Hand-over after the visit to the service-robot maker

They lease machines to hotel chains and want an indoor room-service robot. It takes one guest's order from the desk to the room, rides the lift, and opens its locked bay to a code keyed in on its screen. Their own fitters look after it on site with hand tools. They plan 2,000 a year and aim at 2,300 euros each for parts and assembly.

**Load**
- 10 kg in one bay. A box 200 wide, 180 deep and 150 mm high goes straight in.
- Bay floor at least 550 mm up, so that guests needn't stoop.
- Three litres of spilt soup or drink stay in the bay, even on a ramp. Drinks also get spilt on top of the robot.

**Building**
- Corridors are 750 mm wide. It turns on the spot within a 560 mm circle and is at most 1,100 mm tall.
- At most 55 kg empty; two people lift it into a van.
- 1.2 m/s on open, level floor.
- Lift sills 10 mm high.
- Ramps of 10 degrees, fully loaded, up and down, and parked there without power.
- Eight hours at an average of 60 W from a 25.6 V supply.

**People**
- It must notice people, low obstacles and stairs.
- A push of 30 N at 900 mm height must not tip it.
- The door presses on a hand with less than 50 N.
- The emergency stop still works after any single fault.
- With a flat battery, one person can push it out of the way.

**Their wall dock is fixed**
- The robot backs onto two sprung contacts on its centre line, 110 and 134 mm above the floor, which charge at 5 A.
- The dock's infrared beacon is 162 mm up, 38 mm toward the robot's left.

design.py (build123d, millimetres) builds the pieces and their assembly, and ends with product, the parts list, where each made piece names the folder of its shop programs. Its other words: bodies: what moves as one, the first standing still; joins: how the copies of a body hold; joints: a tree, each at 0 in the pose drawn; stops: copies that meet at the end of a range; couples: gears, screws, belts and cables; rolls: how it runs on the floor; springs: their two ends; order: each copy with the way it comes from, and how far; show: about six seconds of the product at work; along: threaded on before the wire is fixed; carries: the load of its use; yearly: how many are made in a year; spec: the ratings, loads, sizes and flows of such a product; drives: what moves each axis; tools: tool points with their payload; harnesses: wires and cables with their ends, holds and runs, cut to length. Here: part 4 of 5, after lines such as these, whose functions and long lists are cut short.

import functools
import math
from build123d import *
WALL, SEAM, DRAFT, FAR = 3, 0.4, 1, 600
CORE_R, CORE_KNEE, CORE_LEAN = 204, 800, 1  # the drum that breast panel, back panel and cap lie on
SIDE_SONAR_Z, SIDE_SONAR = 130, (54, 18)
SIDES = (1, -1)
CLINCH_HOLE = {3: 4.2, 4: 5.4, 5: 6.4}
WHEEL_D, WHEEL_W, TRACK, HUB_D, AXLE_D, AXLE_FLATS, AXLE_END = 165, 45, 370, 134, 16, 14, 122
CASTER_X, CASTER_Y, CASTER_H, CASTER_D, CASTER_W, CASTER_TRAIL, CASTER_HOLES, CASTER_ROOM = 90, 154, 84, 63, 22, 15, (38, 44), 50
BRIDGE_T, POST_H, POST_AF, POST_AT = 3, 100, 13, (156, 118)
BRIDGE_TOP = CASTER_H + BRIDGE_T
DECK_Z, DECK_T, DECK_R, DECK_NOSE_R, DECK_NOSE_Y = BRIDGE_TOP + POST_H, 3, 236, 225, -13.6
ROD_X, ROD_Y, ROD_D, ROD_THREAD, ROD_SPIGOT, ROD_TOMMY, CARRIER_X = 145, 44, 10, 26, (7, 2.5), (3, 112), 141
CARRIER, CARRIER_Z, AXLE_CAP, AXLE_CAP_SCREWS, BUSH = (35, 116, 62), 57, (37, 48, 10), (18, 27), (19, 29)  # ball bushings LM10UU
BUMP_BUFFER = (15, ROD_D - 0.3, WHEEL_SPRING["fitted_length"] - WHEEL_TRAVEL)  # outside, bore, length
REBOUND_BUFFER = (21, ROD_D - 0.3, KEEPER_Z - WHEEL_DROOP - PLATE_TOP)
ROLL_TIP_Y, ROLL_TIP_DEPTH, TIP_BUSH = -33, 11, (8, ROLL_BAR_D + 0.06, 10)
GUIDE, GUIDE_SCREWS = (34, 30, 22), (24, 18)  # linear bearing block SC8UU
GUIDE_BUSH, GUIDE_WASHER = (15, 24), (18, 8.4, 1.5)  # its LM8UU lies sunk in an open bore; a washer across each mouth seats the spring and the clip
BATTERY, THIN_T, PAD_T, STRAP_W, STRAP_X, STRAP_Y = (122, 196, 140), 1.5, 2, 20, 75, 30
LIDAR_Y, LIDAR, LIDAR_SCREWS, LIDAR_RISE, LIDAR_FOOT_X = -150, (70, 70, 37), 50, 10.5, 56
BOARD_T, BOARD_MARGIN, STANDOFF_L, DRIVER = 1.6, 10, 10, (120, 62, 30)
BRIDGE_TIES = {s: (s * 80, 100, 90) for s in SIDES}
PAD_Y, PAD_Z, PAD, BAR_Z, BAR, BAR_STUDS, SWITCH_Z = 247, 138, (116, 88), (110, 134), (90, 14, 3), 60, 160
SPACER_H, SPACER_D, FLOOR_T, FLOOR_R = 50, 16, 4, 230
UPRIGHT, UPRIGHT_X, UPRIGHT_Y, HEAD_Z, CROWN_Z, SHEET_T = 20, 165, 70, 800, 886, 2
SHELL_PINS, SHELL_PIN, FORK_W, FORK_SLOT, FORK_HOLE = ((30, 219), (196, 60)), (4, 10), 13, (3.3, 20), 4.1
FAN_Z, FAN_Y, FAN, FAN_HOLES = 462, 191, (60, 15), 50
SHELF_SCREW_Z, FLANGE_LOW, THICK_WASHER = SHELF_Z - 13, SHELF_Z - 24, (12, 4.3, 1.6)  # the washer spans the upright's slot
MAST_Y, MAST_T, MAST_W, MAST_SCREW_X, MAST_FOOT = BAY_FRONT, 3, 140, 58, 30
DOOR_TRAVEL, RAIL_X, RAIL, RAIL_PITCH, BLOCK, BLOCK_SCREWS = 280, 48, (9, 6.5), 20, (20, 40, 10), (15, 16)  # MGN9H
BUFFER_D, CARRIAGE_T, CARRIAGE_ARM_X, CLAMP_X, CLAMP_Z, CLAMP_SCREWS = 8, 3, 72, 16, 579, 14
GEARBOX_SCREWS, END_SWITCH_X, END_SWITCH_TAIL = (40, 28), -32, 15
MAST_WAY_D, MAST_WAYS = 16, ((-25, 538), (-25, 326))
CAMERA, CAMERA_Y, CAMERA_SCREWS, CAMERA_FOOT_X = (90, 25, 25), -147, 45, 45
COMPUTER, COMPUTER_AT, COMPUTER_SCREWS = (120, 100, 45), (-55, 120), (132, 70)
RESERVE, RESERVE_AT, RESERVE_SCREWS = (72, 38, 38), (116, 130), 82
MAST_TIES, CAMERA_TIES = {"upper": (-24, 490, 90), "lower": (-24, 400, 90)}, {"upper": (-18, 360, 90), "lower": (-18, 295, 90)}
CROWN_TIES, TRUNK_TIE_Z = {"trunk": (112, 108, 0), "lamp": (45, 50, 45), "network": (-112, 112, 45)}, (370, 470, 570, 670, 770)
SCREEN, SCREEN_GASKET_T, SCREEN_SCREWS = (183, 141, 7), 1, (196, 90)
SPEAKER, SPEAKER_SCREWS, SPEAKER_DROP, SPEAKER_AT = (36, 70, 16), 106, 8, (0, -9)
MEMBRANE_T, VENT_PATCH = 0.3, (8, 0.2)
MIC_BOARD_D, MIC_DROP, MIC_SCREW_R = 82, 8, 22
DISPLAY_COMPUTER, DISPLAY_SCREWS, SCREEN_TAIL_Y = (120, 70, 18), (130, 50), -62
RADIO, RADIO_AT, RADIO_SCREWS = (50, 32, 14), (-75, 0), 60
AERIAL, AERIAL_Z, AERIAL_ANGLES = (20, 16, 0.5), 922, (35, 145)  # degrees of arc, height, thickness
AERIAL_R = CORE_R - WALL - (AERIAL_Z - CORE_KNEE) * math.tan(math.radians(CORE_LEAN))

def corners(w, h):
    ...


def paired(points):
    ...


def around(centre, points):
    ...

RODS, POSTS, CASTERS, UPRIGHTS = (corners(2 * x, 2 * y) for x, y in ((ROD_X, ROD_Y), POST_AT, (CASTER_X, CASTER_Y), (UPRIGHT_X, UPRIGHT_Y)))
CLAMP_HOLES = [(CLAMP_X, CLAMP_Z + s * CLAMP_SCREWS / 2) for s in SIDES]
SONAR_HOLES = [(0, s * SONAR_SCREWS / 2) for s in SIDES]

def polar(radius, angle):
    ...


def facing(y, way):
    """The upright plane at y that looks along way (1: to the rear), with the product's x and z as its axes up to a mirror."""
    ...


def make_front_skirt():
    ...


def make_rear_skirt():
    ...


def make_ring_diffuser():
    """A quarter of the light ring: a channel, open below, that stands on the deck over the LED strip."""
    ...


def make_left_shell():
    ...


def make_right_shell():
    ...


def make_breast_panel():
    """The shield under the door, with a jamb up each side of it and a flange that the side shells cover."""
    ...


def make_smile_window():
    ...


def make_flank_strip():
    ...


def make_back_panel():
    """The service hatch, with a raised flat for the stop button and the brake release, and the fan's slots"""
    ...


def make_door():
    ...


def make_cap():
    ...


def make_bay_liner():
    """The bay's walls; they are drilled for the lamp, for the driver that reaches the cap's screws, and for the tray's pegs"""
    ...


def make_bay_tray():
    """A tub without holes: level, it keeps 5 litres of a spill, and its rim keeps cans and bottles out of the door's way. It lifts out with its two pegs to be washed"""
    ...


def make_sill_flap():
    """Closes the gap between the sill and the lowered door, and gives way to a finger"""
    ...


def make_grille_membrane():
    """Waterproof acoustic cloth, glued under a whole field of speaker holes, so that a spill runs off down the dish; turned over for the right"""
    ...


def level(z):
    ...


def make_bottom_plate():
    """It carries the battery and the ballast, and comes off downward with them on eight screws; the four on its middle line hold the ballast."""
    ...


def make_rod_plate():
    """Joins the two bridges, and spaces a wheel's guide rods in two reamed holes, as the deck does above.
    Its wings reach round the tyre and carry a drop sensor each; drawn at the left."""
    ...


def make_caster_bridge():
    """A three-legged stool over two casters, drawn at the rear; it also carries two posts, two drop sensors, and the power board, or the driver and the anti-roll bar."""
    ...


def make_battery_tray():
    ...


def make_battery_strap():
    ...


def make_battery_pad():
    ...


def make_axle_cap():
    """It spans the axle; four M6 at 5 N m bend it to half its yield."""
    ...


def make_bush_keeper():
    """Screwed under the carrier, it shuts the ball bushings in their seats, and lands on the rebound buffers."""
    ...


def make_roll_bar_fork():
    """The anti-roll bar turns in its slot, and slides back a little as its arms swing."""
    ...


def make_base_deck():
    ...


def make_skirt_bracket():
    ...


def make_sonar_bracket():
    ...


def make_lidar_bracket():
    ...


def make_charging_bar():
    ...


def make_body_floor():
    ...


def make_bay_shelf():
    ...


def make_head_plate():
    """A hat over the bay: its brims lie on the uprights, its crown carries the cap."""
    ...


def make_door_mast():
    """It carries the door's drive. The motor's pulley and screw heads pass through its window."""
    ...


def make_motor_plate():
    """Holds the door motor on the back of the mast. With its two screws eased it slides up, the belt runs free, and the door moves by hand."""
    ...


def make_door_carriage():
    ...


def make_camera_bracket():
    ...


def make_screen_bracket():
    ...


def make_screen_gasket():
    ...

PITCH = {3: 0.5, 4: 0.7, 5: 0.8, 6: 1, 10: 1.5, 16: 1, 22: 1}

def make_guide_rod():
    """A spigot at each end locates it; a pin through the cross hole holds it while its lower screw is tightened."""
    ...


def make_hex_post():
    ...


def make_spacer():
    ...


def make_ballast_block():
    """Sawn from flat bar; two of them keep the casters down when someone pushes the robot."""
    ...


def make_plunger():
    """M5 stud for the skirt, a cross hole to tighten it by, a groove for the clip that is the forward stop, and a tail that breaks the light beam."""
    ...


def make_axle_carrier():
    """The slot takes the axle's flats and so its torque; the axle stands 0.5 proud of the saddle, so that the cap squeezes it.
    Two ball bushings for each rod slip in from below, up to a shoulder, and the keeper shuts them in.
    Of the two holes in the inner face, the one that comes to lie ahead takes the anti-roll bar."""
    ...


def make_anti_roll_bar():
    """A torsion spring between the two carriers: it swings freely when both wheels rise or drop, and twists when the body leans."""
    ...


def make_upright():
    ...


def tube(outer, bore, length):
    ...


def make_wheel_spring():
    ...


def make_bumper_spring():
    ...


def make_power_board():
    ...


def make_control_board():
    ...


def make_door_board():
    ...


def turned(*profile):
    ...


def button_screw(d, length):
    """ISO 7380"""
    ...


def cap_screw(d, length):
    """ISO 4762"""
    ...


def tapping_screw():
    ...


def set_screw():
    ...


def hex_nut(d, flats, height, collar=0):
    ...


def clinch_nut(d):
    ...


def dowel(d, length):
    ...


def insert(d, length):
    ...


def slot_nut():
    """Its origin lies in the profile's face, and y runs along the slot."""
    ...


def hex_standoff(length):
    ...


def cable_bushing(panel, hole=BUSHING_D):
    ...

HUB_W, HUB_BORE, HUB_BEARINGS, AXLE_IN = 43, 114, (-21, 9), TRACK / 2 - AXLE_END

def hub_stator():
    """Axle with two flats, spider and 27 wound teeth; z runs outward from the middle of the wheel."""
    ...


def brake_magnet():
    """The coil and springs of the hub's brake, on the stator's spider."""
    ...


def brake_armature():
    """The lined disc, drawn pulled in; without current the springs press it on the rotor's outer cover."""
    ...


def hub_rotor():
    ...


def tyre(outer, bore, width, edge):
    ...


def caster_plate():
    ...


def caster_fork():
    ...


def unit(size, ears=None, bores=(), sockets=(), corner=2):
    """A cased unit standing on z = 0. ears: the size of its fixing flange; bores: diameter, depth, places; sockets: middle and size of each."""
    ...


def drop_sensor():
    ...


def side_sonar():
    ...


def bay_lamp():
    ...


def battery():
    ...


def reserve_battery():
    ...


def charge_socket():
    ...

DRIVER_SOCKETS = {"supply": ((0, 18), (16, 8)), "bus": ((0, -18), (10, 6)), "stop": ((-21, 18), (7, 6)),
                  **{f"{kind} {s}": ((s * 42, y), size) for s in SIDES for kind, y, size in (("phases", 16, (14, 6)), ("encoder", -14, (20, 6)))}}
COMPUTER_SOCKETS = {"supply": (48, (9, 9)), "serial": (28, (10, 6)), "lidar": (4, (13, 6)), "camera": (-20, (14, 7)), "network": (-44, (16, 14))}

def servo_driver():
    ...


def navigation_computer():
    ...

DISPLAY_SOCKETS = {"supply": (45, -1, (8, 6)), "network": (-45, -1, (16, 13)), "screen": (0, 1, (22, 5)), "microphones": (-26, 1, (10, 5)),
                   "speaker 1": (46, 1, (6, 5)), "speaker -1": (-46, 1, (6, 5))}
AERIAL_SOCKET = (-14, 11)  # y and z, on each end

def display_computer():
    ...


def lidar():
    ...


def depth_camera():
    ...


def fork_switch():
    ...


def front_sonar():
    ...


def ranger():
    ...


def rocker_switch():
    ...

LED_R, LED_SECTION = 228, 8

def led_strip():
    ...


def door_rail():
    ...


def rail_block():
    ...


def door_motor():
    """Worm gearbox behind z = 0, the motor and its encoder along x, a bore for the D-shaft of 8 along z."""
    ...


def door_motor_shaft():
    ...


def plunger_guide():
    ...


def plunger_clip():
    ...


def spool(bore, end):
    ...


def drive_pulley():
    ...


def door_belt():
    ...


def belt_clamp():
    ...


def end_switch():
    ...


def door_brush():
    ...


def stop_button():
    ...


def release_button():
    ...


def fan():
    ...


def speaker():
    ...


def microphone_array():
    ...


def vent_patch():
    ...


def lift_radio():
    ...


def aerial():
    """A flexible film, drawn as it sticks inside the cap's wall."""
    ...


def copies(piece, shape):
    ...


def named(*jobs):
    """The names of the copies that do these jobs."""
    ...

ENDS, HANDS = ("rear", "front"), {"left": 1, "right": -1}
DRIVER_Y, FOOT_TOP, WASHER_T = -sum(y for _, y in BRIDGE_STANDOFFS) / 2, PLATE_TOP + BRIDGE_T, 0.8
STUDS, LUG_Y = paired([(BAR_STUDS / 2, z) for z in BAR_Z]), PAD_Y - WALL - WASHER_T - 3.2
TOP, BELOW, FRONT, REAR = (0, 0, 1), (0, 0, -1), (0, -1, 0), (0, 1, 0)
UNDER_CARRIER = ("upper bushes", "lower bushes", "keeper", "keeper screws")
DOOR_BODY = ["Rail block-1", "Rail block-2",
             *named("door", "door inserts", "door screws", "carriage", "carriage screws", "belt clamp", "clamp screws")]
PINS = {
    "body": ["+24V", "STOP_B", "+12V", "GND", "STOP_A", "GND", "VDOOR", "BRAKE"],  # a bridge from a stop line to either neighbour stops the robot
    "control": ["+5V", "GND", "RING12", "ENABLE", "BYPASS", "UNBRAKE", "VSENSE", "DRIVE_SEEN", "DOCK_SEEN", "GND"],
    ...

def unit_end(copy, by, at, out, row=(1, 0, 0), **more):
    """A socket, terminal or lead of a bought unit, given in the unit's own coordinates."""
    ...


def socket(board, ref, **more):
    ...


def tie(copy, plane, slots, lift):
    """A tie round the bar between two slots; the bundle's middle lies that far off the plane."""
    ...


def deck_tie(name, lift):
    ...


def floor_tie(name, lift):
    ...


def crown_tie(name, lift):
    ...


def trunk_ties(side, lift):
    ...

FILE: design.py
UP_THE_TRUNK = ["u1", *[word for k, (low, high) in enumerate(zip(TRUNK_TIE_Z, TRUNK_TIE_Z[1:]), 2) for word in (high - low + 0.5, f"u{k}")]]
COLOURS = {"GND": "black", "+5V": "red", "+12V": "yellow", "HEAD12": "yellow", "RING12": "yellow", "+24V": "orange", "BAT": "red", "DRIVE": "red",
           "DOCK": "red", "CANH": "yellow", "CANL": "green"}


def wires(nets, start, finish, size, amps, first=1):
    """Wires from pin `first` onward of one end to pin 1 onward of the other."""
    spare = ("white", "blue", "brown", "grey", "violet")
    return [[net, f"{start}.{first + k}", f"{finish}.{k + 1}", f"{size} {COLOURS.get(net, spare[k % 5])}", amps] for k, net in enumerate(nets)]


def harness(name, after, ends, holds, runs, wires=(), cables=()):
    return {"name": name, "after": after, "ends": ends, "holds": holds, "runs": runs, "wires": wires, "cables": cables}


def covered(cover, *via):
    return {"via": via, "cover": cover}


def driver_end(name, by):
    return unit_end("Servo driver-1", by, (*DRIVER_SOCKETS[name][0], DRIVER[2] + 2), TOP)


def computer_end(name, by, **more):
    return unit_end("Navigation computer-1", by, (COMPUTER_SOCKETS[name][0], -COMPUTER[1] / 2 - 2, 20), FRONT, **more)


def display_end(name, by, **more):
    x, side, _ = DISPLAY_SOCKETS[name]
    return unit_end("Display computer-1", by, (x, side * (DISPLAY_COMPUTER[1] / 2 + 2), 9), (0, side, 0), **more)


def last(job):
    return named(job)[-1]


def motor_harness(k, hand, s):
    """The leads leave the axle's bore and swing in a quarter circle with the suspension: the motor's forward, the brake's rearward."""
    ends = {"motor": unit_end(f"Hub motor stator-{k}", "lead", (0, 0, -AXLE_IN), BELOW, pitch=0.6), "phases": driver_end(f"phases {s}", "MR30"),
            "encoder": driver_end(f"encoder {s}", "JST PH 8"), "brake": socket("Power", f"J{6 + k}", keyed="both brake sockets are alike")}
    holds = {"t": tie("Caster bridge-2", level(BRIDGE_TOP).rotated((0, 0, 180)), BRIDGE_TIES[-s], 3.6),
             "rear": tie("Caster bridge-1", level(BRIDGE_TOP), BRIDGE_TIES[s], 2)}
    runs = [covered("sleeve", "motor", 140, [s * 96, -5, 87], [s * 81, -32, 100], [s * 80, -65, 98], "t"),
            ["t", 135, [s * 79, -122, 94], [s * 79, -138, 110], [s * 72, -141, 143], [s * 54, -143, 156], "phases"],
            ["t", 145, [s * 82, -124, 92], [s * 83, -148, 104], [s * 74, -166, 134], [s * 54, -173, 146], "encoder"],
            covered("sleeve", "motor", 135, [s * 98, 8, 87], [s * 82, 34, 100], [s * 80, 65, 97], "rear"),
            ["rear", 65, [s * 82, 117, 104], [s * 86, 128, 120], "brake"]]
    feedback = [f"{net}_{hand[0].upper()}" for net in ("5V", "0V", "HALL_U", "HALL_V", "HALL_W", "A", "B", "TEMP")]
    phases = wires([f"{net}_{hand[0].upper()}" for net in "UVW"], "motor", "phases", "AWG18 silicone", 6.5)
    return harness(f"{hand.title()} motor", last("driver screws"), ends, holds, runs,
                   phases + wires(feedback, "motor", "encoder", "AWG28 flex", 0.05, 4) + wires(PINS["brake"], "motor", "brake", "AWG24 flex", 0.25, 12))


def sensor_loom(k, hand, s):
    ends = {"board": socket("Control", f"J{k}", keyed="by reach"), "drop": unit_end(f"Drop sensor-{k}", "JST ZH 3", (0, 0, 12), TOP),
            "bump": unit_end(f"Bumper switch-{k}", "lead", (0, -3.5, 2), FRONT),
            "sonar": unit_end(f"Side sonar-{k}", "JST ZH 3", (0, SIDE_SONAR[0] / 2, 5), REAR)}
    holds = {"top": deck_tie(f"{hand} loom", 2.6), "front": deck_tie(f"{hand} drop", -2.2), "side": deck_tie(f"{hand} sonar", -1.3),
             "y": {"at": [s * 88, -80, 170], "along": TOP}}
    runs = [["board", 70, [s * 32, -30, 222], [s * 37, -43, 205], "top"], ["top", 80, [s * 66, -68, 201], [s * 84, -78, 198], "y"],
            ["y", 55, [s * 95, -88, 162], [s * 105, -99, 176], "bump"],
            ["y", 80, [s * 100, -82, 160], [s * 125, -88, 176], "side"],
            ["side", 145, [s * 185, -78, 181], [s * 218, -40, 178], [s * 231, -12, 174], "sonar"],
            ["y", 90, [s * 86, -92, 160], [s * 83, -122, 178], "front"],
            ["front", 178, [s * 72, -185, 174], [s * 60, -200, 130], [s * 55, -208, 85], "drop"]]
    for n, (end, way) in enumerate(zip(ENDS, SIDES)):  # the flank sensors' leads go down the posts, clear of the tyre
        ends[f"{end} flank"] = unit_end(f"Drop sensor-{3 + 2 * k + n}", "JST ZH 3", (0, 0, 12), TOP, keyed="by reach")
        holds[f"{end} post"] = {"tie": named(f"{end} posts")[s != way], "at": [s * POST_AT[0], way * (POST_AT[1] - POST_AF / 2 - 1.3), 135], "along": TOP}
        runs += [[f"{end} post", 105, [s * 166, way * 110, 106], [s * 186, way * 109, 88], f"{end} flank"]]
    holds |= {name: deck_tie(f"{hand} {name}", -1.3) for name in ("flank", "quarter")}
    runs += [["y", 105, [s * 104, -86, 154], [s * 140, -104, 160], "front post"], ["y", 85, [s * 96, -70, 158], [s * 108, -48, 180], "flank"],
             ["flank", 100, "quarter"], ["quarter", 95, [s * 130, 98, 182], [s * 152, 109, 162], "rear post"]]
    nets = PINS[f"{hand} sensors"]
    lines = [w for n, to in enumerate(list(ends)[1:]) for w in wires(nets[3 * n:3 * n + 3], "board", to, "AWG26", 0.03, 3 * n + 1)]
    if s > 0:
        ends |= {"bus": socket("Control", "J6", keyed="both CAN sockets are alike"), "driver": driver_end("bus", "JST PH 3")}
        runs += [covered("twisted", "bus", 100, [57, -12, 226], [42, -36, 222], [37, -46, 202], "top"),
                 covered("twisted", "front", 125, [64, -176, 176], [20, -180, 165], "driver")]
        lines += wires(PINS["driver bus"], "bus", "driver", "AWG26", 0.05)
    else:
        ends |= {"nose": socket("Control", "J3"), "low": unit_end("Front sonar-1", "JST ZH 3", (0, 0, -18), BELOW, keyed="by reach"),
                 "ranger": unit_end("Infrared ranger-1", "JST PH 3", (0, 0, -7), BELOW),
                 "high": unit_end("Front sonar-2", "JST ZH 3", (0, 0, -18), BELOW, keyed="by reach")}
        holds["fork"] = {"at": [-28, -208, 123], "along": [1, 0, 0]}
        runs += [["nose", 90, [-8, -30, 226], [-32, -44, 204], "top"], ["front", 150, [-80, -190, 176], [-76, -208, 140], [-55, -210, 120], "fork"],
                 ["fork", 65, [-8, -203, 100], "low"], ["fork", 45, [-10, -203, 123], "ranger"], ["fork", 60, [-8, -204, 145], "high"]]
        lines += [w for n, to in enumerate(("low", "ranger", "high"))
                  for w in wires(PINS["front sensors"][3 * n:3 * n + 3], "nose", to, "AWG26", 0.03, 3 * n + 1)]
    return harness(f"{hand.title()} loom", last("control board screws"), ends, holds, runs, lines)


def rear_loom():
    ends = {"board": socket("Control", "J10"),
            **{name: unit_end(f"Drop sensor-{k}", "JST ZH 3", (0, 0, 12), TOP, keyed="by reach") for k, name in enumerate(HANDS, 3)},
            **{name: unit_end(copy, "JST ZH 3", (0, 0, -18), BELOW, keyed="by reach") for name, copy in (("sonar", "Rear sonar-1"), ("beacon", "Dock receiver-1"))}}
    holds = {"top": deck_tie("rear loom", 2.6), "a": deck_tie("left tail", -2.6), "b": deck_tie("right tail", -2)}
    runs = [["board", 85, [28, 52, 222], [30, 72, 204], "top"], ["top", 120, [40, 135, 202], [43, 157, 194], [42, 174, 174], "a"],
            ["a", 155, [52, 210, 165], [56, 210, 100], "left"], ["a", 100, [50, 212, 172], [54, 208, 140], [42, 200, 146], [38, 210, 160], "beacon"],
            ["a", 90, [28, 208, 180], [5, 192, 181], "b"], ["b", 158, [-52, 203, 170], [-56, 209, 100], "right"],
            ["b", 165, [-48, 206, 165], [-40, 210, 100], [-14, 206, 76], "sonar"]]
    nets = PINS["rear sensors"]
    lines = [w for n, to in enumerate(list(ends)[1:]) for w in wires(nets[3 * n:3 * n + 3], "board", to, "AWG26", 0.03, 3 * n + 1)]
    return harness("Rear loom", last("control board screws"), ends, holds, runs, lines)


def aerial_lead(k, hand, s):
    ends = {"film": unit_end(f"Aerial-{k}", "lead", (AERIAL_R - AERIAL[2], 0, AERIAL_Z), (-1, 0, 0), TOP),
            "display": unit_end("Display computer-1", "SMA", (s * (DISPLAY_COMPUTER[0] / 2 + 2), *AERIAL_SOCKET), (s, 0, 0), TOP, keyed="both aerials are alike")}
    return harness(f"{hand.title()} aerial", last("cap standoffs"), ends, {}, [["film", 95, [s * 120, 106, 925], "display"]],
                   cables=[{"kind": "coax", "d": 1.4, "from": "film", "to": "display"}])


def speaker_harness(k, hand, s):
    ends = {"amplifier": display_end(f"speaker {s}", "JST PH 2", keyed="by reach"),
            "speaker": unit_end(f"Speaker-{k}", "lead", (-s * SPEAKER[0] / 2, -20, -4), (-s, 0, 0), REAR)}
    return harness(f"{hand.title()} speaker", last("cap standoffs"), ends, {},
                   [covered("twisted", "amplifier", 100, [s * 58, 30, 927], [s * 95, 26, 924], "speaker")],
                   wires([f"SPEAKER{k}+", f"SPEAKER{k}-"], "amplifier", "speaker", "AWG26", 0.5))


# Rails
#   BAT    25.6 V, 20 Ah pack with a 30 A fuse; 20 A fuse on the power board. DOCK charges it from the bars, 5 A, through two diodes side by side and a 10 A fuse.
#          The dock switches on when it finds 4.7 kilohm across the bars, and the control board reads their voltage as the sign of contact.
#   INLET  a hand charger of 29.2 V, 2 A in the charge socket charges the pack where the robot stands, through a diode of its own; Charge lead.
#   DRIVE  BAT behind two stop relays in series, 13 A rated, 22 A for seconds. Before the second closes, a relay of the same channel fills the driver's
#          capacitors through 22 ohm; the control board reads DRIVE at each step and so finds a welded contact. VDOOR is DRIVE behind a 1.5 A fuse.
#   BRAKE  BAT behind 5 A and 1.1 A fuses and two relays in series: lifts the two hub brakes, 0.45 A, while the robot travels.
#          Before each trip either relay is closed alone; the door board reads BRAKE and so finds a welded contact or a stuck release button.
#   RESERVE 24 V, 1.4 Ah primary battery, for the release button alone: three hours of pushing. The door board reads its voltage; Reserve lead.
#   +24V   BAT behind the 5 A fuse and the power switch: navigation computer 0.8 A, the converters, and the door board's own 5 V.
#   +12V   converter on the power board, 3 A: relay coils; RING12 behind 1.1 A: light ring 0.6 A; HEAD12 behind 2 A: display computer 0.9 A, lamp, fan.
#   +5V    converter on the power board, behind 1.1 A: control board and seventeen sensors, 0.55 A.
# Loads and inputs
#   hub motors, their Hall sensors and encoders: servo driver, 2 x 15 A; Left motor, Right motor. The driver hangs on Drive supply and on CAN in Left loom.
#   hub brakes: BRAKE; Left motor, Right motor. Without current they hold 5 N m each; the loaded robot needs 4.2 on a ramp of 10 degrees.
#     While the release button is held it lifts them from +24V or, with the pack flat, a fuse blown or the switch off, from RESERVE; Hatch, Body link.
#   door motor and its 3.3 V encoder: bridge on the door board, limited to 0.77 A; Door motor. The board reads the current and backs the door off when it
#     rises by 15 N. Its worm is the brake. End switches: door board; End switches.
#   stop button: one contact holds STOP_A at 12 V, the other STOP_B at ground; Hatch, Body link. When either opens, the driver is told by wire to brake the
#     wheels, 1 s from full speed, and the door backs off; after 1.15 s that channel's own timer, without software, drops one stop relay and one brake relay.
#     The door board reads both lines, and the robot doesn't start again once they have disagreed.
#   fan: HEAD12; Hatch.
#   drop sensors, bumper switches, sonars, ranger, dock receiver: control board; Left loom, Right loom, Rear loom. Light ring: control board; Light ring.
#     Full speed is for level floor that the camera has seen; elsewhere the robot keeps to 0.3 m/s, and stops in 40 mm. Down a ramp it keeps to
#     0.15 m/s, where that stop takes 118 N and the loaded robot's rear casters would lift at 146.
#   laser scanner, depth camera: navigation computer; Scanner, Camera. It talks to the control board by Serial link, to the display computer by Network.
#   lamp, lift radio: door board; Head trunk. Screen, speakers, microphones, aerials: display computer; their own leads.
NUMBERED_SIDES = [(k, hand, side) for k, (hand, side) in enumerate(HANDS.items(), 1)]
ON_FLOOR = {"after": last("floor board screws")}  # when the upper ends of the leads from the base are plugged
HATCH_WIRES = [("release.1", "orange", 0.45), ("stop.4", "blue", 0.01), ("stop.1", "yellow", 0.02), ("fan.1", "red", 0.1), ("fan.2", "black", 0.1),
               ("stop.2", "white", 0.02), ("stop.3", "black", 0.01), ("release.2", "brown", 0.45)]  # where each pin goes, colour, amps
HARNESSES = [
    harness("Battery leads", last("bottom screws"),
            {"pack": unit_end("Battery-1", "lead", (24, BATTERY[1] / 2, 120), REAR, pitch=6), "board": socket("Power", "J1")}, {},
            [["pack", 100, [21, 126, 162], [4, 142, 156], "board"]], wires(["GND", "BAT"], "pack", "board", "AWG12 silicone", 15)),
    harness("Drive supply", last("deck screws"),
            {"board": socket("Power", "J2"), "driver": driver_end("supply", "XT60"), "loop": socket("Power", "J9", keyed="by reach"), "stop": driver_end("stop", "JST PH 2")},
            {name: deck_tie(f"{name} supply", -5.8) for name in ("rear", "middle", "front")},
            [["board", 120, [-98, 152, 163], "rear"], covered("braid", "rear", 106, "middle", 99, [-72, -62, 173], "front"),
             ["front", 125, [-60, -138, 176], [-18, -144, 174], "driver"], ["loop", 110, [-98, 130, 160], "rear"],
             ["front", 105, [-58, -130, 168], [-28, -138, 156], "stop"]],
            wires(["GND", "DRIVE"], "board", "driver", "AWG12 silicone", 13) + wires(PINS["quick stop"], "loop", "stop", "AWG24", 0.01)),
    *[build(*side) for build in (motor_harness, sensor_loom, speaker_harness, aerial_lead) for side in NUMBERED_SIDES],
    rear_loom(),
    harness("Control link", last("bottom screws"),
            {"power": socket("Power", "J6"), "control": socket("Control", "J4"), "bus": socket("Control", "J9"),
             "pack": unit_end("Battery-1", "JST PH 2", (-20, BATTERY[1] / 2 + 2, 120), REAR)}, {"t": deck_tie("control", 3.4)},
            [["power", 155, [-42, 143, 180], [-40, 134, 202], "t"], ["t", 80, [-25, 62, 208], [-25, 50, 225], "control"],
             covered("twisted", "pack", 140, [-26, 138, 162], [-36, 146, 188], [-34, 128, 203], "t"),
             covered("twisted", "t", 85, [-14, 64, 206], [-3, 50, 223], "bus")],
            wires(PINS["control"], "power", "control", "AWG22", 0.6) + wires(PINS["battery bus"], "pack", "bus", "AWG26", 0.05)),
    harness("Rear panel", last("bottom screws"),
            {"dock": socket("Power", "J3"), "logic": socket("Power", "J4"),
             "minus": unit_end("Stud M4-2", "ring M4", (0, 0, PAD_Y + BAR[2] - LUG_Y), (1, 0, 0), TOP),
             "plus": unit_end("Stud M4-4", "ring M4", (0, 0, PAD_Y + BAR[2] - LUG_Y), (1, 0, 0), TOP),
             "switch": unit_end("Power switch-1", "spade 4.8", (0, 0, -12), BELOW, pitch=7)}, {"y": {"at": [0, 196, 150], "along": REAR}},
            [["dock", 48, [-8, 182, 138], "y"], ["logic", 55, [12, 180, 135], "y"], ["y", 72, [22, 202, 170], [8, 203, 170], "switch"],
             ["y", 102, [14, 214, 120], [8, 225, 100], [-4, 235, 108], "minus"], ["y", 92, [24, 214, 144], [16, 229, 135], [-4, 236, 134], "plus"]],
            wires(["GND"], "dock", "minus", "AWG16 silicone", 5) + wires(["DOCK"], "dock", "plus", "AWG16 silicone", 5, 2) + wires(["LOGIC", "+24V"],
                "logic", "switch", "AWG18 silicone", 2.5)),
    harness("Charge lead", last("bottom screws"), {"board": socket("Power", "J10"), "inlet": unit_end("Charge socket-1", "solder", (0, 0, -13), BELOW, pitch=4)}, {},
            [covered("twisted", "board", 110, [-33, 184, 135], [-24, 190, 162], [-32, 216, 164], "inlet")], wires(PINS["inlet"][:2], "board", "inlet", "AWG22", 2)),
    harness("Light ring", last("led strip"),
            {"board": socket("Control", "J5"), "strip": unit_end("LED strip-1", "lead", (*polar(LED_R - LED_SECTION / 2, 2), 3), (-1, 0, 0), REAR)},
            {"t": deck_tie("ring", 1.8)},
            [["board", 120, [68, 19, 224], [105, 10, 202], "t", 76, "strip"]], wires(PINS["ring"], "board", "strip", "AWG24", 0.6)),
    harness("Body link", last("bottom screws"), {"power": socket("Power", "J5"), "door": socket("Door", "J1", **ON_FLOOR)}, {"t": floor_tie("body", 3.4) | ON_FLOOR},
            [["power", 190, [55, 160, 190], [55, 160, 240], [56, 146, 258], "t", 85, [61, 96, 264], [64, 84, 286], "door"]],
            wires(PINS["body"], "power", "door", "AWG20", 1.2)),
    harness("Door bus", last("control board screws"),
            {"control": socket("Control", "J7", keyed="both CAN sockets are alike"), "door": socket("Door", "J2", **ON_FLOOR)}, {"t": floor_tie("bus", 1.9) | ON_FLOOR},
            [covered("twisted", "control", 105, [-52, 12, 224], [-41, -10, 236], [-32, -9, 253], "t", 75, [12, 13, 258], [22, 19, 276], "door")],
            wires(PINS["door bus"], "control", "door", "AWG26", 0.05)),
    harness("Serial link", last("control board screws"), {"control": socket("Control", "J8"), "computer": computer_end("serial", "JST GH 3", **ON_FLOOR)}, {},
            [covered("twisted", "control", 130, [-53, -6, 240], [-44, 6, 262], [-29, 40, 270], "computer")],
            wires(["TX>RX", "RX>TX", "GND"], "control", "computer", "AWG26", 0.02)),
    harness("Computer supply", last("floor board screws"), {"door": socket("Door", "J5"), "computer": computer_end("supply", "Micro-Fit 2x1")}, {},
            [["door", 80, [22, 48, 286], [2, 38, 278], "computer"]], wires(PINS["computer"], "door", "computer", "AWG20", 0.8)),
    harness("Reserve lead", last("floor board screws"),
            {"pack": unit_end("Reserve battery-1", "lead", (0, -RESERVE[1] / 2, 32), FRONT), "door": socket("Door", "J8")}, {},
            [["pack", 65, [117, 92, 284], [118, 78, 282], "door"]], wires(PINS["reserve"], "pack", "door", "AWG24", 0.45)),
    harness("Scanner", last("lidar foot screws"),
            {"scanner": unit_end("Laser scanner-1", "lead", (0, LIDAR[1] / 2, 6), REAR),
             "computer": computer_end("lidar", "USB-A", keyed="either USB socket serves", **ON_FLOOR)}, {"t": deck_tie("lidar", 2)},
            [["scanner", 52, "t", 170, [-24, -44, 204], [-46, -22, 232], [-51, -8, 262], "computer"]],
            cables=[{"kind": "USB cable", "d": 3.5, "from": "scanner", "to": "computer", "amps": 0.5}]),
    harness("Camera", last("camera foot screws"),
            {"camera": unit_end("Depth camera-1", "USB-C", (-36, 0, 0), BELOW, REAR),
             "computer": computer_end("camera", "USB-A", keyed="either USB socket serves")},
            {**{name: tie("Camera bracket-1", facing(CAMERA_Y + MAST_T, -1), slots, -2.2) for name, slots in CAMERA_TIES.items()},
             "b": floor_tie("camera", 2.2)},
            [["camera", 150, [-35, -108, 466], [-30, -110, 430], [-22, -132, 392], "upper", 65.5, "lower", 150, [-30, -138, 262], [-60, -128, 252], [-86, -105, 249],
              "b", 125, [-82, -5, 258], "computer"]],
            cables=[{"kind": "USB cable", "d": 4, "from": "camera", "to": "computer", "amps": 0.5}]),
    harness("Door motor", last("mast top screws"),
            {"board": socket("Door", "J3"), "motor": unit_end("Door motor-1", "lead", (97, 0, -17), (1, 0, 0), TOP)}, {},
            [["board", 105, [113, -2, 286], [124, -32, 284], "motor"]], wires(PINS["door motor"], "board", "motor", "AWG24", 0.5)),
    harness("End switches", last("mast top screws"),
            {"board": socket("Door", "J4", fitted_in_place=True),
             **{name: unit_end(f"End switch-{k}", "lead", (0, -END_SWITCH_TAIL, 3.7), FRONT) for k, name in enumerate(("shut", "open"), 1)}},
            {**{name: tie("Door mast-1", facing(MAST_Y + MAST_T, -1), slots, -1.3) for name, slots in MAST_TIES.items()},
             "y": {"at": [0, -42, 340], "along": [1, 1, -0.5]}},
            [["shut", 82, [-29, -73, 552], [-25, -67, 539], [-24, -59, 526], "upper", 91, "lower", 78, [-22, -58, 365], "y"],
             ["open", 70, [-29, -73, 312], [-25, -67, 325], [-18, -55, 337], "y"], ["y", 125, [42, 0, 312], "board"]],
            wires(PINS["end switches"][:3], "board", "shut", "AWG26", 0.02) + wires(PINS["end switches"][3:], "board", "open", "AWG26", 0.02, 4)),

    harness("Head trunk", last("lamp"),
            {"board": socket("Door", "J7"), "display": display_end("supply", "JST XH 2"), "lamp": unit_end("Bay lamp-1", "JST PH 2", (0, 0, 14), TOP),
             "radio": unit_end("Lift radio-1", "JST PH 4", (-12, RADIO[1] / 2 + 2, 7), REAR, keyed="by reach")},
            {**trunk_ties(1, 2.9), "a": crown_tie("trunk", 2.9), "b": crown_tie("lamp", 2), "drip": floor_tie("drip", 2.9),  # a drip loop, beside and below the board
             "foot": {"tie": "Upright-1", "at": [UPRIGHT_X + UPRIGHT / 2 + 2.9, UPRIGHT_Y, 290], "along": TOP}},
            [covered("braid", "board", 135, [135, 30, 296], [143, 2, 286], [150, -8, 258], "drip", 130, [196, 10, 250], [190, 56, 258], "foot", 88, [UPRIGHT_X + 12, UPRIGHT_Y + 13, 330],
                     *UP_THE_TRUNK, 180, [165, 92, 810], [160, 102, 880], [140, 108, 897], "a"),
             ["a", 250, [70, 112, 895], [36, 135, 895], [50, 172, 898], [88, 160, 912], [62, 166, 938], "display"], ["a", 95, [80, 92, 893], "b"],
             ["b", 85, [18, 24, 904], [5, 14, 912], "lamp"], ["b", 155, [10, 38, 894], [-70, 44, 896], "radio"]],
            wires(PINS["head"][:2], "board", "display", "AWG22", 0.9) + wires(PINS["head"][2:4], "board", "lamp", "AWG24", 0.1,
                3) + wires(PINS["head"][4:], "board", "radio", "AWG26", 0.1, 5)),
    harness("Network", last("lamp"), {"computer": computer_end("network", "RJ45"), "display": display_end("network", "RJ45")},
            {**trunk_ties(-1, 2.2), "a": crown_tie("network", 2.2)},
            [["computer", 175, [-106, 22, 282], [-128, 40, 312], [-150, 80, 332], *UP_THE_TRUNK, 185, [-165, 90, 810], [-160, 88, 875],
              [-138, 92, 898], "a", 250, [-70, 132, 894], [-15, 135, 896], [8, 170, 908], [-18, 188, 932], [-42, 172, 945], "display"]],
            cables=[{"kind": "Cat6", "d": 3.8, "from": "computer", "to": "display"}]),
    harness("Hatch", last("shell screws"),
            {"board": socket("Door", "J6", keyed="by reach"), "stop": unit_end("Stop button-1", "ferrule", (0, 9.5, -15), REAR, pitch=4),
             "release": unit_end("Release button-1", "ferrule", (0, 6.5, -15), REAR, pitch=5),
             "fan": unit_end("Fan-1", "lead", (FAN[0] / 2 - 0.2, 0, 10), (1, 0, 0), REAR)},
            {**{name: {"tie": "Upright-1", "at": [UPRIGHT_X - UPRIGHT / 2 - 2.2, UPRIGHT_Y, z], "along": TOP} for name, z in (("s", 345), ("t", 430), ("u", 510))},
             "y": {"by": "tape", "on": "Back panel-1", "at": [12, CORE_R - WALL - 2.8, 632], "along": TOP}},
            [["board", 110, [112, 74, 300], "s", 85.5, "t", 80.5, "u"], covered("braid", "u", 320, [125, 85, 560], [70, 130, 520], [20, 180, 560], "y"),
             ["y", 114, [22, 189, 680], [8, 190, 708], "stop"], ["y", 56, "release"], ["t", 245, [125, 85, 480], [85, 120, 440], [72, 170, 450], "fan"]],
            [[net, f"board.{k}", to, f"AWG24 {colour}", amps] for k, (net, (to, colour, amps)) in enumerate(zip(PINS["hatch"], HATCH_WIRES), 1)]),
    harness("Screen", last("cap standoffs"),
            {"screen": unit_end("Touchscreen-1", "lead", (0, SCREEN_TAIL_Y, 0), BELOW), "display": display_end("screen", "FFC 40")}, {},
            [["screen", 35, "display"]], cables=[{"kind": "FFC 40-way 0.5 pitch", "from": "screen", "to": "display", "amps": 0.3}]),
    harness("Microphones", last("cap standoffs"),
            {"display": display_end("microphones", "JST PH 4"),
             "array": unit_end("Microphone array-1", "JST PH 4", (0, MIC_BOARD_D / 2 - 9, -4), REAR)}, {},
            [covered("twisted", "display", 90, "array")], wires(["+5V", "USB-", "USB+", "GND"], "display", "array", "AWG26", 0.1)),
]


# ---------------------------------------------------------------- the product
def made(folder, material, finish):
    return {"folder": folder, "material": material, "finish": finish}


def bought(name, finish, grams, **more):
    return {"bought": name, "finish": finish, "grams": grams, **more}


def thread(d, at, start, end, male=False):
    return {"male": male, "d": d, "pitch": PITCH[d], "from": [*at, start], "to": [*at, end]}


def tapped_holes(d, places, start, end):
    return [thread(d, at, start, end) for at in places]


def joined(how, host, *jobs):
    return [[name, named(host)[0], how] for name in named(*jobs)]


def joint(name, kind, on, moves, at, axis, **more):
    return {"name": name, "type": kind, "on": on, "moves": moves, "at": list(at), "axis": list(axis), **more}


def hub_parts(k, piece, ring):
    return [f"Hub motor {piece}-{k}", f"Hub bearing {ring} ring-{2 * k - 1}", f"Hub bearing {ring} ring-{2 * k}"]


WHITE, PALE_BLUE, BLACK = "#f4f4f2 paint", "#d2def4 paint", "#0c0d10 plastic"
HUB_MOTOR = "6.5 inch brushless hub servo motor 24 V 150 W, 5 N m, with spring-applied brake of 5 N m (24 V coil of 115 ohm), solid tyre, two 6003-2RS bearings, Hall sensors and 1024 line encoder"
CASTER = f"swivel castor {CASTER_D} mm, trail {CASTER_TRAIL}, polyurethane wheel, double ball race, 40 kg"
RAIL_UNIT = "miniature linear guide MGN9H, 320 long"
DOOR_MOTOR = "self-locking worm gear motor 24 V 12 W, 0.8 A, 31:1, 150 rpm, 0.3 N m, with Hall encoder for 3.3 V"
IDLER = "GT2 idler pulley 20 teeth with ball bearings, bore 5"
NUMBERED_HANDS, NUMBERED_CASTERS = list(enumerate(HANDS, 1)), list(enumerate(CASTERS, 1))

if __name__ == "__main__":
    assembly = Compound(children=[
        *copies("Bottom plate", make_bottom_plate()),  # Bottom plate
        *copies("Ballast block", make_ballast_block()),  # Ballast block
        *copies("Rod plate", make_rod_plate()),  # Rod plate
        *copies("Caster bridge", make_caster_bridge()),  # Caster bridge
        *copies("Hex post", make_hex_post()),  # Hex post
        *copies("Guide rod", make_guide_rod()),  # Guide rod
        *copies("Wheel spring", make_wheel_spring()),  # Wheel spring
        *copies("Axle carrier", make_axle_carrier()),  # Axle carrier
        *copies("Axle cap", make_axle_cap()),  # Axle cap
        *copies("Bush keeper", make_bush_keeper()),  # Bush keeper
        *copies("Anti-roll bar", make_anti_roll_bar()),  # Anti-roll bar
        *copies("Roll bar fork", make_roll_bar_fork()),  # Roll bar fork
        *copies("Battery tray", make_battery_tray()),  # Battery tray
        *copies("Battery strap", make_battery_strap()),  # Battery strap
        *copies("Battery pad", make_battery_pad()),  # Battery pad
        *copies("Power board", make_power_board()),  # Power board
        *copies("Base deck", make_base_deck()),  # Base deck
        *copies("Skirt bracket", make_skirt_bracket()),  # Skirt bracket
        *copies("Sonar bracket", make_sonar_bracket()),  # Sonar bracket
        *copies("Spacer", make_spacer()),  # Spacer
        *copies("Control board", make_control_board()),  # Control board
        *copies("Lidar bracket", make_lidar_bracket()),  # Lidar bracket
        *copies("Ring diffuser", make_ring_diffuser()),  # Ring diffuser
        *copies("Front skirt", make_front_skirt()),  # Front skirt
        *copies("Plunger", make_plunger()),  # Plunger
        *copies("Bumper spring", make_bumper_spring()),  # Bumper spring
        *copies("Rear skirt", make_rear_skirt()),  # Rear skirt
        *copies("Charging bar", make_charging_bar()),  # Charging bar
        *copies("Body floor", make_body_floor()),  # Body floor
        *copies("Upright", make_upright()),  # Upright
        *copies("Door board", make_door_board()),  # Door board
        *copies("Bay shelf", make_bay_shelf()),  # Bay shelf
        *copies("Door mast", make_door_mast()),  # Door mast
        *copies("Motor plate", make_motor_plate()),  # Motor plate
        *copies("Door carriage", make_door_carriage()),  # Door carriage
        *copies("Camera bracket", make_camera_bracket()),  # Camera bracket
        *copies("Head plate", make_head_plate()),  # Head plate
        *copies("Bay liner", make_bay_liner()),  # Bay liner
        *copies("Bay tray", make_bay_tray()),  # Bay tray
        *copies("Sill flap", make_sill_flap()),  # Sill flap
        *copies("Door", make_door()),  # Door
        *copies("Breast panel", make_breast_panel()),  # Breast panel
        *copies("Smile window", make_smile_window()),  # Smile window
        *copies("Left shell", make_left_shell()),  # Left shell
        *copies("Right shell", make_right_shell()),  # Right shell
        *copies("Flank strip", make_flank_strip()),  # Flank strip
        *copies("Back panel", make_back_panel()),  # Back panel
        *copies("Cap", make_cap()),  # Cap
        *copies("Screen gasket", make_screen_gasket()),  # Screen gasket
        *copies("Screen bracket", make_screen_bracket()),  # Screen bracket
        *copies("Grille membrane", make_grille_membrane()),  # Grille membrane
        *copies("Caster plate", caster_plate()),  # Caster plate
        *copies("Caster fork", caster_fork()),  # Caster fork
        *copies("Caster wheel", tyre(CASTER_D, 8.1, CASTER_W, 5)),  # Caster wheel
        *copies("Hub motor stator", hub_stator()),  # Hub motor stator
        *copies("Hub brake magnet", brake_magnet()),  # Hub brake magnet
        *copies("Hub brake armature", brake_armature()),  # Hub brake armature
        *copies("Hub motor rotor", hub_rotor()),  # Hub motor rotor
        *copies("Drive tyre", tyre(WHEEL_D, HUB_D, WHEEL_W, 10)),  # Drive tyre
        *copies("Hub bearing inner ring", tube(22.8, 17, 10)),  # Hub bearing inner ring
        *copies("Hub bearing outer ring", tube(35, 22.9, 10)),  # Hub bearing outer ring
        *copies("Rod bush", tube(BUSH[0], ROD_D + 0.04, BUSH[1])),  # Rod bush
        *copies("Roll bar bush", tube(*TIP_BUSH)),  # Roll bar bush
        *copies("Rebound buffer", tube(*REBOUND_BUFFER)),  # Rebound buffer
        *copies("Bump buffer", tube(*BUMP_BUFFER)),  # Bump buffer
        *copies("Drop sensor", drop_sensor()),  # Drop sensor
        *copies("Battery", battery()),  # Battery
        *copies("Reserve battery", reserve_battery()),  # Reserve battery
        *copies("Charge socket", charge_socket()),  # Charge socket
        *copies("Charge socket nut", hex_nut(8, 13, 4)),  # Charge socket nut
        *copies("Servo driver", servo_driver()),  # Servo driver
        *copies("Deck bushing", cable_bushing(DECK_T)),  # Deck bushing
        *copies("Floor bushing", cable_bushing(FLOOR_T)),  # Floor bushing
        *copies("Mast bushing", cable_bushing(MAST_T, MAST_WAY_D)),  # Mast bushing
        *copies("Door brush", door_brush()),  # Door brush
        *copies("Bumper switch", fork_switch()),  # Bumper switch
        *copies("Side sonar", side_sonar()),  # Side sonar
        *copies("Laser scanner", lidar()),  # Laser scanner
        *copies("LED strip", led_strip()),  # LED strip
        *copies("Front sonar", front_sonar()),  # Front sonar
        *copies("Rear sonar", front_sonar()),  # Rear sonar
        *copies("Dock receiver", front_sonar()),  # Dock receiver
        *copies("Infrared ranger", ranger()),  # Infrared ranger
        *copies("Plunger guide", plunger_guide()),  # Plunger guide
        *copies("Power switch", rocker_switch()),  # Power switch
        *copies("Navigation computer", navigation_computer()),  # Navigation computer
        *copies("Slot nut", slot_nut()),  # Slot nut
        *copies("Door rail", door_rail()),  # Door rail
        *copies("Rail block", rail_block()),  # Rail block
        *copies("Door buffer", turned((0, -6), (1.5, -6), (1.5, 0), (BUFFER_D / 2, 0), (BUFFER_D / 2, 8), (0, 8))),  # Door buffer
        *copies("Door motor", door_motor()),  # Door motor
        *copies("Door motor shaft", door_motor_shaft()),  # Door motor shaft
        *copies("Drive pulley", drive_pulley()),  # Drive pulley
        *copies("Idler sleeve", tube(8, 5.1, 10.5)),  # Idler sleeve
        *copies("Idler pulley", spool(8.06, 10)),  # Idler pulley
        *copies("Door belt", door_belt()),  # Door belt
        *copies("Belt clamp", belt_clamp()),  # Belt clamp
        *copies("End switch", end_switch()),  # End switch
        *copies("Depth camera", depth_camera()),  # Depth camera
        *copies("Lift radio", lift_radio()),  # Lift radio
        *copies("Bay lamp", bay_lamp()),  # Bay lamp
        *copies("Stop button", stop_button()),  # Stop button
        *copies("Stop button nut", hex_nut(22, 27, 5)),  # Stop button nut
        *copies("Release button", release_button()),  # Release button
        *copies("Release button nut", hex_nut(16, 19, 4)),  # Release button nut
        *copies("Aerial", aerial()),  # Aerial
        *copies("Fan", fan()),  # Fan
        *copies("Cap standoff 25", hex_standoff(25)),  # Cap standoff 25
        *copies("Cap standoff 60", hex_standoff(60)),  # Cap standoff 60
        *copies("Touchscreen", unit(SCREEN)),  # Touchscreen
        *copies("Display computer", display_computer()),  # Display computer
        *copies("Speaker", speaker()),  # Speaker
        *copies("Microphone array", microphone_array()),  # Microphone array
        *copies("Vent patch", vent_patch()),  # Vent patch
        *copies("Screw M3x6", button_screw(3, 6)),  # Screw M3x6
        *copies("Screw M3x8", button_screw(3, 8)),  # Screw M3x8
        *copies("Screw M4x8", button_screw(4, 8)),  # Screw M4x8
        *copies("Screw M4x10", button_screw(4, 10)),  # Screw M4x10
        *copies("Screw M4x30", button_screw(4, 30)),  # Screw M4x30
        *copies("Screw M5x8", button_screw(5, 8)),  # Screw M5x8
        *copies("Screw M5x10", button_screw(5, 10)),  # Screw M5x10
        *copies("Screw M5x12", button_screw(5, 12)),  # Screw M5x12
        *copies("Screw M5x16", button_screw(5, 16)),  # Screw M5x16
        *copies("Screw M5x20", button_screw(5, 20)),  # Screw M5x20
        *copies("Screw M6x12", button_screw(6, 12)),  # Screw M6x12
        *copies("Screw M6x16", button_screw(6, 16)),  # Screw M6x16
        *copies("Cap screw M3x6", cap_screw(3, 6)),  # Cap screw M3x6
        *copies("Cap screw M6x20", cap_screw(6, 20)),  # Cap screw M6x20
        *copies("Tapping screw", tapping_screw()),  # Tapping screw
        *copies("Set screw", set_screw()),  # Set screw
        *copies("Nut M4", hex_nut(4, 7, 3.2)),  # Nut M4
        *copies("Lock nut M4", hex_nut(4, 7, 3.2, 1.8)),  # Lock nut M4
        *copies("Lock nut M5", hex_nut(5, 8, 4.7, 1.5)),  # Lock nut M5
        *copies("Lock nut M10", hex_nut(10, 16, 8.4, 3)),  # Lock nut M10
        *copies("Washer M4", tube(9, 4.3, WASHER_T)),  # Washer M4
        *copies("Thick washer M4", tube(*THICK_WASHER)),  # Thick washer M4
        *copies("Guide washer", tube(*GUIDE_WASHER)),  # Guide washer
        *copies("Washer M10", tube(20, 10.5, 2)),  # Washer M10
        *copies("Clinch nut M3", clinch_nut(3)),  # Clinch nut M3
        *copies("Clinch nut M4", clinch_nut(4)),  # Clinch nut M4
        *copies("Clinch nut M5", clinch_nut(5)),  # Clinch nut M5
        *copies("Standoff M3", tube(CLINCH_HOLE[3], 3, STANDOFF_L)),  # Standoff M3
        *copies("Short standoff M3", tube(CLINCH_HOLE[3], 3, 6)),  # Short standoff M3
        *copies("Stud M4", turned((0, 0), (2, 0), (2, 17.5), (1.55, 18), (0, 18))),  # Stud M4
        *copies("Shell pin", dowel(*SHELL_PIN)),  # Shell pin
        *copies("Insert M4", insert(4, 6)),  # Insert M4
        *copies("Insert M5", insert(5, 8)),  # Insert M5
        *copies("Plunger clip", plunger_clip()),  # Plunger clip
    ])

product = {
    "name": "Hotel delivery robot",
    "yearly": 2000,
    "pieces": {
        "Bottom plate": made("bottom_plate", "mild steel S235", "zinc steel"),
        "Ballast block": made("ballast_block", "mild steel S235", "zinc steel"),
        "Rod plate": made("rod_plate", "mild steel S235", "zinc steel"),
        "Caster bridge": made("caster_bridge", "mild steel S235", "zinc steel"),
        "Hex post": made("hex_post", "free-cutting steel 11SMnPb30", "zinc steel"),
        "Guide rod": made("guide_rod", "bearing steel 100Cr6", "steel"),
        "Wheel spring": made("wheel_spring", "spring steel", "blackened steel"),
        "Axle carrier": made("axle_carrier", "aluminium 6061-T6", "aluminium"),
        "Axle cap": made("axle_cap", "structural steel S355", "zinc steel"),
        "Bush keeper": made("bush_keeper", "steel DC01", "zinc steel"),
        "Anti-roll bar": made("anti_roll_bar", "spring steel", "blackened steel"),
        "Roll bar fork": made("roll_bar_fork", "acetal (POM)", "black plastic"),
        "Battery tray": made("battery_tray", "steel DC01", "zinc steel"),
        "Battery strap": made("battery_strap", "steel DC01", "zinc steel"),
        "Battery pad": made("battery_pad", "rubber EPDM", "black rubber"),
        "Power board": made("power_board", "FR4", "green plastic"),
        "Base deck": made("base_deck", "mild steel S235", "black zinc steel"),
        "Skirt bracket": made("skirt_bracket", "mild steel S235", "zinc steel"),
        "Sonar bracket": made("sonar_bracket", "mild steel S235", "zinc steel"),
        "Spacer": made("spacer", "aluminium 6061-T6", "aluminium"),
        "Control board": made("control_board", "FR4", "green plastic"),
        "Lidar bracket": made("lidar_bracket", "steel DC01", "zinc steel"),
        "Ring diffuser": made("ring_diffuser", "PC", "#35eeb0 plastic"),
        "Front skirt": made("front_skirt", "PC-ABS", WHITE),
        "Plunger": made("plunger", "bearing steel 100Cr6", "steel"),
        "Bumper spring": made("bumper_spring", "spring steel", "blackened steel"),
        "Rear skirt": made("rear_skirt", "PC-ABS", WHITE),
        "Charging bar": made("charging_bar", "brass C260", "chrome"),
        "Body floor": made("body_floor", "mild steel S235", "black zinc steel"),
        "Upright": made("upright", "aluminium 6063-T6", "aluminium"),
        "Door board": made("door_board", "FR4", "green plastic"),
        "Bay shelf": made("bay_shelf", "aluminium 5052-H32", "aluminium"),
        "Door mast": made("door_mast", "mild steel S235", "zinc steel"),
        "Motor plate": made("motor_plate", "mild steel S235", "zinc steel"),
        "Door carriage": made("door_carriage", "mild steel S235", "zinc steel"),
        "Camera bracket": made("camera_bracket", "mild steel S235", "zinc steel"),
        "Head plate": made("head_plate", "aluminium 5052-H32", "aluminium"),
        "Bay liner": made("bay_liner", "ABS", "light grey plastic"),
        "Bay tray": made("bay_tray", "PP", "light grey plastic"),
        "Sill flap": made("sill_flap", "rubber EPDM", "black rubber"),
        "Door": made("door", "PC-ABS", BLACK),
        "Breast panel": made("breast_panel", "ABS", PALE_BLUE),
        "Smile window": made("smile_window", "acrylic", "#8d9ab0 plastic"),
        "Left shell": made("left_shell", "ABS", PALE_BLUE),
        "Right shell": made("right_shell", "ABS", PALE_BLUE),
        "Flank strip": made("flank_strip", "acrylic", BLACK),
        "Back panel": made("back_panel", "ABS", PALE_BLUE),
        "Cap": made("cap", "ABS", WHITE),
        "Screen gasket": made("screen_gasket", "foam", "black rubber"),
        "Screen bracket": made("screen_bracket", "aluminium 5052-H32", "aluminium"),
        "Grille membrane": made("grille_membrane", "fabric", "black fabric"),
        "Caster plate": bought(CASTER, "zinc steel", 110),
        "Caster fork": bought(CASTER, "zinc steel", 110),
        "Caster wheel": bought(CASTER, "dark grey plastic", 110),
        "Hub motor stator": bought(HUB_MOTOR, "steel", 1400),
        "Hub brake magnet": bought(HUB_MOTOR, "steel", 185),
        "Hub brake armature": bought(HUB_MOTOR, "steel", 145),
        "Hub motor rotor": bought(HUB_MOTOR, "aluminium", 1050),
        "Drive tyre": bought(HUB_MOTOR, "dark grey rubber", 380, material="rubber"),
        "Hub bearing inner ring": bought(HUB_MOTOR, "steel", 12),
        "Hub bearing outer ring": bought(HUB_MOTOR, "steel", 27),
        "Rod bush": bought("linear ball bushing LM10UU, 10 x 19 x 29", "steel", 30),
        "Roll bar bush": bought("press-in polymer plain bush 6 x 8 x 10", "dark grey plastic", 0.3, material="acetal (POM)"),
        "Rebound buffer": bought("rubber buffer ring {1:g} x {0:g} x {2:g}".format(*REBOUND_BUFFER), "black rubber", 2, material="rubber"),
        "Bump buffer": bought("rubber buffer sleeve {1:g} x {0:g} x {2:g}".format(*BUMP_BUFFER), "black rubber", 4.5, material="rubber"),
        "Drop sensor": bought("infrared drop sensor 5 V 0.1 W, open collector", "black plastic", 6),
        "Battery": bought("LiFePO4 battery pack 25.6 V 20 Ah with protection board, thermistor, 30 A fuse and CAN", "#1f5fbf plastic", 5400),
        "Reserve battery": bought("cased primary battery 24 V 1.4 Ah, eight CR123A cells with PTC protection, with lead", "black plastic", 170),
        "Charge socket": {"bought": "JACK 5.5x2.1"},
        "Charge socket nut": {"bought": "ISO4035 M8x1"},
        "Servo driver": bought("two-channel hub servo driver 24 V, 2 x 15 A, CAN, quick-stop input", "dark grey paint", 420),
        "Deck bushing": bought("nylon snap-in cable grommet for a hole of 36 in a panel of 3", "black plastic", 2, material="PA6"),
        "Floor bushing": bought("nylon snap-in cable grommet for a hole of 36 in a panel of 4", "black plastic", 2, material="PA6"),
        "Mast bushing": bought("nylon snap-in cable grommet for a hole of 16 in a panel of 3", "black plastic", 1, material="PA6"),
        "Door brush": bought("self-adhesive pile strip 7 x 3", "black felt", 2, material="felt"),
        "Bumper switch": bought("slotted optical switch 5 V, gap 5, open collector", "black plastic", 5),
        "Side sonar": bought("ultrasonic range sensor 5 V 0.1 W, two heads, open collector", "dark grey plastic", 20,
                             threads=tapped_holes(3, SONAR_HOLES, 0, 6)),
        "Laser scanner": bought("planar laser scanner 240 degrees 25 m, USB 5 V 2.5 W", "black plastic", 190,
                                threads=tapped_holes(3, corners(LIDAR_SCREWS, LIDAR_SCREWS), 0, 7)),
        "LED strip": bought("side-bending RGB LED strip 12 V 7 W, 8 x 8, self-adhesive", "#35eeb0 plastic", 100, material="PVC"),
        "Front sonar": bought("ultrasonic range sensor 5 V 0.1 W, 14 mm head in a snap-in sleeve, open collector", "dark grey plastic", 8),
        "Rear sonar": bought("ultrasonic range sensor 5 V 0.1 W, 14 mm wide-angle head in a snap-in sleeve, open collector", "dark grey plastic", 8),
        "Dock receiver": bought("infrared beacon receiver 5 V 0.05 W, 14 mm head in a snap-in sleeve, open collector", "black plastic", 6),
        "Infrared ranger": bought("infrared range sensor 5 V 0.15 W, open collector", "dark grey plastic", 8),
        "Plunger guide": bought("linear ball bearing block SC8UU", "aluminium", 50, threads=tapped_holes(4, corners(*GUIDE_SCREWS), 0, 8)),
        "Power switch": bought("snap-in rocker switch KCD1, 30 V 6 A", "black plastic", 4),
        "Navigation computer": bought("fanless navigation computer 9 to 36 V 18 W", "dark grey paint", 850),
        "Slot nut": bought("T-slot nut M4 for slot 6, with spring ball", "zinc steel", 3, material="mild steel S235",
                           threads=tapped_holes(4, [(0, 0)], -0.6, -5.7)),
        "Door rail": bought(RAIL_UNIT, "steel", 120),
        "Rail block": bought(RAIL_UNIT, "steel", 26, threads=tapped_holes(3, corners(*BLOCK_SCREWS), BLOCK[2], BLOCK[2] - 3.8)),
        "Door buffer": bought("rubber buffer 8 x 8 with stud M3", "black rubber", 1, threads=[thread(3, (0, 0), 0, -6, True)]),
        "Door motor": bought(DOOR_MOTOR, "zinc steel", 330, threads=tapped_holes(3, corners(*GEARBOX_SCREWS), 0, -7)),
        "Door motor shaft": bought(DOOR_MOTOR, "steel", 30),
        "Drive pulley": bought("GT2 timing pulley 20 teeth, bore 8", "aluminium", 6,
                               threads=[{"male": False, "d": 3, "pitch": 0.5, "from": [0, 8, 13.5], "to": [0, 4, 13.5]}]),
        "Idler sleeve": bought(IDLER, "steel", 2),
        "Idler pulley": bought(IDLER, "aluminium", 4),
        "Door belt": bought("GT2 timing belt 700 x 6", "black rubber", 6, material="rubber"),
        "Belt clamp": bought("GT2 belt clamp with toothed slot", "aluminium", 8,
                             threads=tapped_holes(3, around((0, -CLAMP_Z), CLAMP_HOLES), BLOCK[2], 2.4)),
        "End switch": bought("flat inductive proximity switch 5 to 24 V, range 4, NPN, with lead", "black plastic", 5),
        "Depth camera": bought("stereo depth camera, USB 5 V 2.5 W", "aluminium", 75,
                               threads=tapped_holes(3, paired([(CAMERA_SCREWS / 2, 0)]), 0, 6)),
        "Lift radio": bought("lift call radio module 433 MHz, 5 V 0.5 W", "black plastic", 45),
        "Bay lamp": bought("snap-in LED lamp 12 V 1 W for a hole of 22", "white plastic", 10),
        "Stop button": bought("latching emergency stop button 22 mm, short body, two separate positive-opening NC contacts, 30 V 2 A", "red plastic", 35,
                              threads=[thread(22, (0, 0), 0, -10, True)]),
        "Stop button nut": bought("panel nut M22 x 1", "black plastic", 2, threads=tapped_holes(22, [(0, 0)], 0, 5)),
        "Release button": bought("flush momentary push button 16 mm, NO contact, 30 V 2 A", "stainless steel", 12,
                                 threads=[thread(16, (0, 0), 0, -10, True)]),
        "Release button nut": bought("panel nut M16 x 1", "stainless steel", 3, threads=tapped_holes(16, [(0, 0)], 0, 4)),
        "Aerial": bought("self-adhesive film aerial 700 to 2700 MHz, 70 x 16, with coax lead and SMA plug", "black plastic", 2),
        "Fan": bought("fan 60 x 15, 12 V 1 W", "black plastic", 35),
        "Cap standoff 25": bought("hexagon standoff M4 x 25, male and female", "brass", 8,
                                  threads=[thread(4, (0, 0), 0, 6, True), thread(4, (0, 0), -25, -15)]),
        "Cap standoff 60": bought("hexagon standoff M4 x 60, male and female", "brass", 20,
                                  threads=[thread(4, (0, 0), 0, 6, True), thread(4, (0, 0), -60, -50)]),
        "Touchscreen": bought("8 inch capacitive touchscreen module 1024 x 768, 2.5 W", "#4d6fb5 plastic", 290),
        "Display computer": bought("display computer 12 V 6 W with audio amplifier, Wi-Fi and 4G", "aluminium", 220),
        "Speaker": bought("splash-proof boxed speaker 8 ohm 2 W", "black plastic", 40),
        "Microphone array": bought("microphone array 6 + 1 with splash membranes, 5 V 0.5 W", "green plastic", 25),
        "Vent patch": bought("self-adhesive waterproof acoustic vent, {:g} x {:g}".format(*VENT_PATCH), "black fabric", 0.01, material="fabric"),
        "Screw M3x6": {"bought": "ISO7380 M3x6"},
        "Screw M3x8": {"bought": "ISO7380 M3x8"},
        "Screw M4x8": {"bought": "ISO7380 M4x8"},
        "Screw M4x10": {"bought": "ISO7380 M4x10"},
        "Screw M4x30": {"bought": "ISO7380 M4x30"},
        "Screw M5x8": {"bought": "ISO7380 M5x8"},
        "Screw M5x10": {"bought": "ISO7380 M5x10"},
        "Screw M5x12": {"bought": "ISO7380 M5x12"},
        "Screw M5x16": {"bought": "ISO7380 M5x16"},
        "Screw M5x20": {"bought": "ISO7380 M5x20"},
        "Screw M6x12": {"bought": "ISO7380 M6x12"},
        "Screw M6x16": {"bought": "ISO7380 M6x16"},
        "Cap screw M3x6": {"bought": "ISO4762 M3x6"},
        "Cap screw M6x20": {"bought": "ISO4762 M6x20"},
        "Tapping screw": {"bought": "TAPPING 2.9x9.5"},
        "Set screw": {"bought": "ISO4026 M3x4"},
        "Nut M4": {"bought": "ISO4032 M4"},
        "Lock nut M4": {"bought": "ISO10511 M4"},
        "Lock nut M5": {"bought": "ISO7040 M5"},
        "Lock nut M10": {"bought": "ISO7040 M10"},
        "Washer M4": {"bought": "ISO7089 M4"},
        "Thick washer M4": bought("thick washer DIN 7349, 4.3 x 12 x 1.6", "zinc steel", 1.2, material="mild steel S235"),
        "Guide washer": bought("flat washer NF E 25-514 M, {1:g} x {0:g} x {2:g}".format(*GUIDE_WASHER), "zinc steel", 2.3, material="mild steel S235"),
        "Washer M10": {"bought": "ISO7089 M10"},
        "Clinch nut M3": {"bought": "CLINCH M3"},
        "Clinch nut M4": {"bought": "CLINCH M4"},
        "Clinch nut M5": {"bought": "CLINCH M5"},
        "Standoff M3": {"bought": "STANDOFF M3x10"},
        "Short standoff M3": {"bought": "STANDOFF M3x6"},
        "Stud M4": {"bought": "STUD M4x18"},
        "Shell pin": {"bought": "ISO2338 4x10"},
        "Insert M4": {"bought": "INSERT M4x6"},
        "Insert M5": {"bought": "INSERT M5x8"},
        "Plunger clip": {"bought": "DIN6799 6"},
    },
    "bodies": {
        "frame": named("rod plates"),
        **{f"{h} carrier": named(*[f"{h} {j}" for j in ("carrier", *UNDER_CARRIER, "tip bush", "axle cap", "axle screws")]) + hub_parts(k,
            "stator", "inner") + [f"Hub brake magnet-{k}", f"Hub brake armature-{k}"] for k, h in NUMBERED_HANDS},
        **{f"{h} hub": [f"Drive tyre-{k}", *hub_parts(k, "rotor", "outer")] for k, h in NUMBERED_HANDS},
        **{f"fork {k}": [f"Caster fork-{k}"] for k, _ in NUMBERED_CASTERS},
        **{f"roller {k}": [f"Caster wheel-{k}"] for k, _ in NUMBERED_CASTERS},
        "bumper": named("front skirt", "skirt inserts", "front sonars", "ranger", "ranger screws", "plungers", "clips"),
        "door": DOOR_BODY,
        "pulley": ["Door motor shaft-1", *named("pulley", "set screw")],
        "idler": ["Idler pulley-1"],
    },
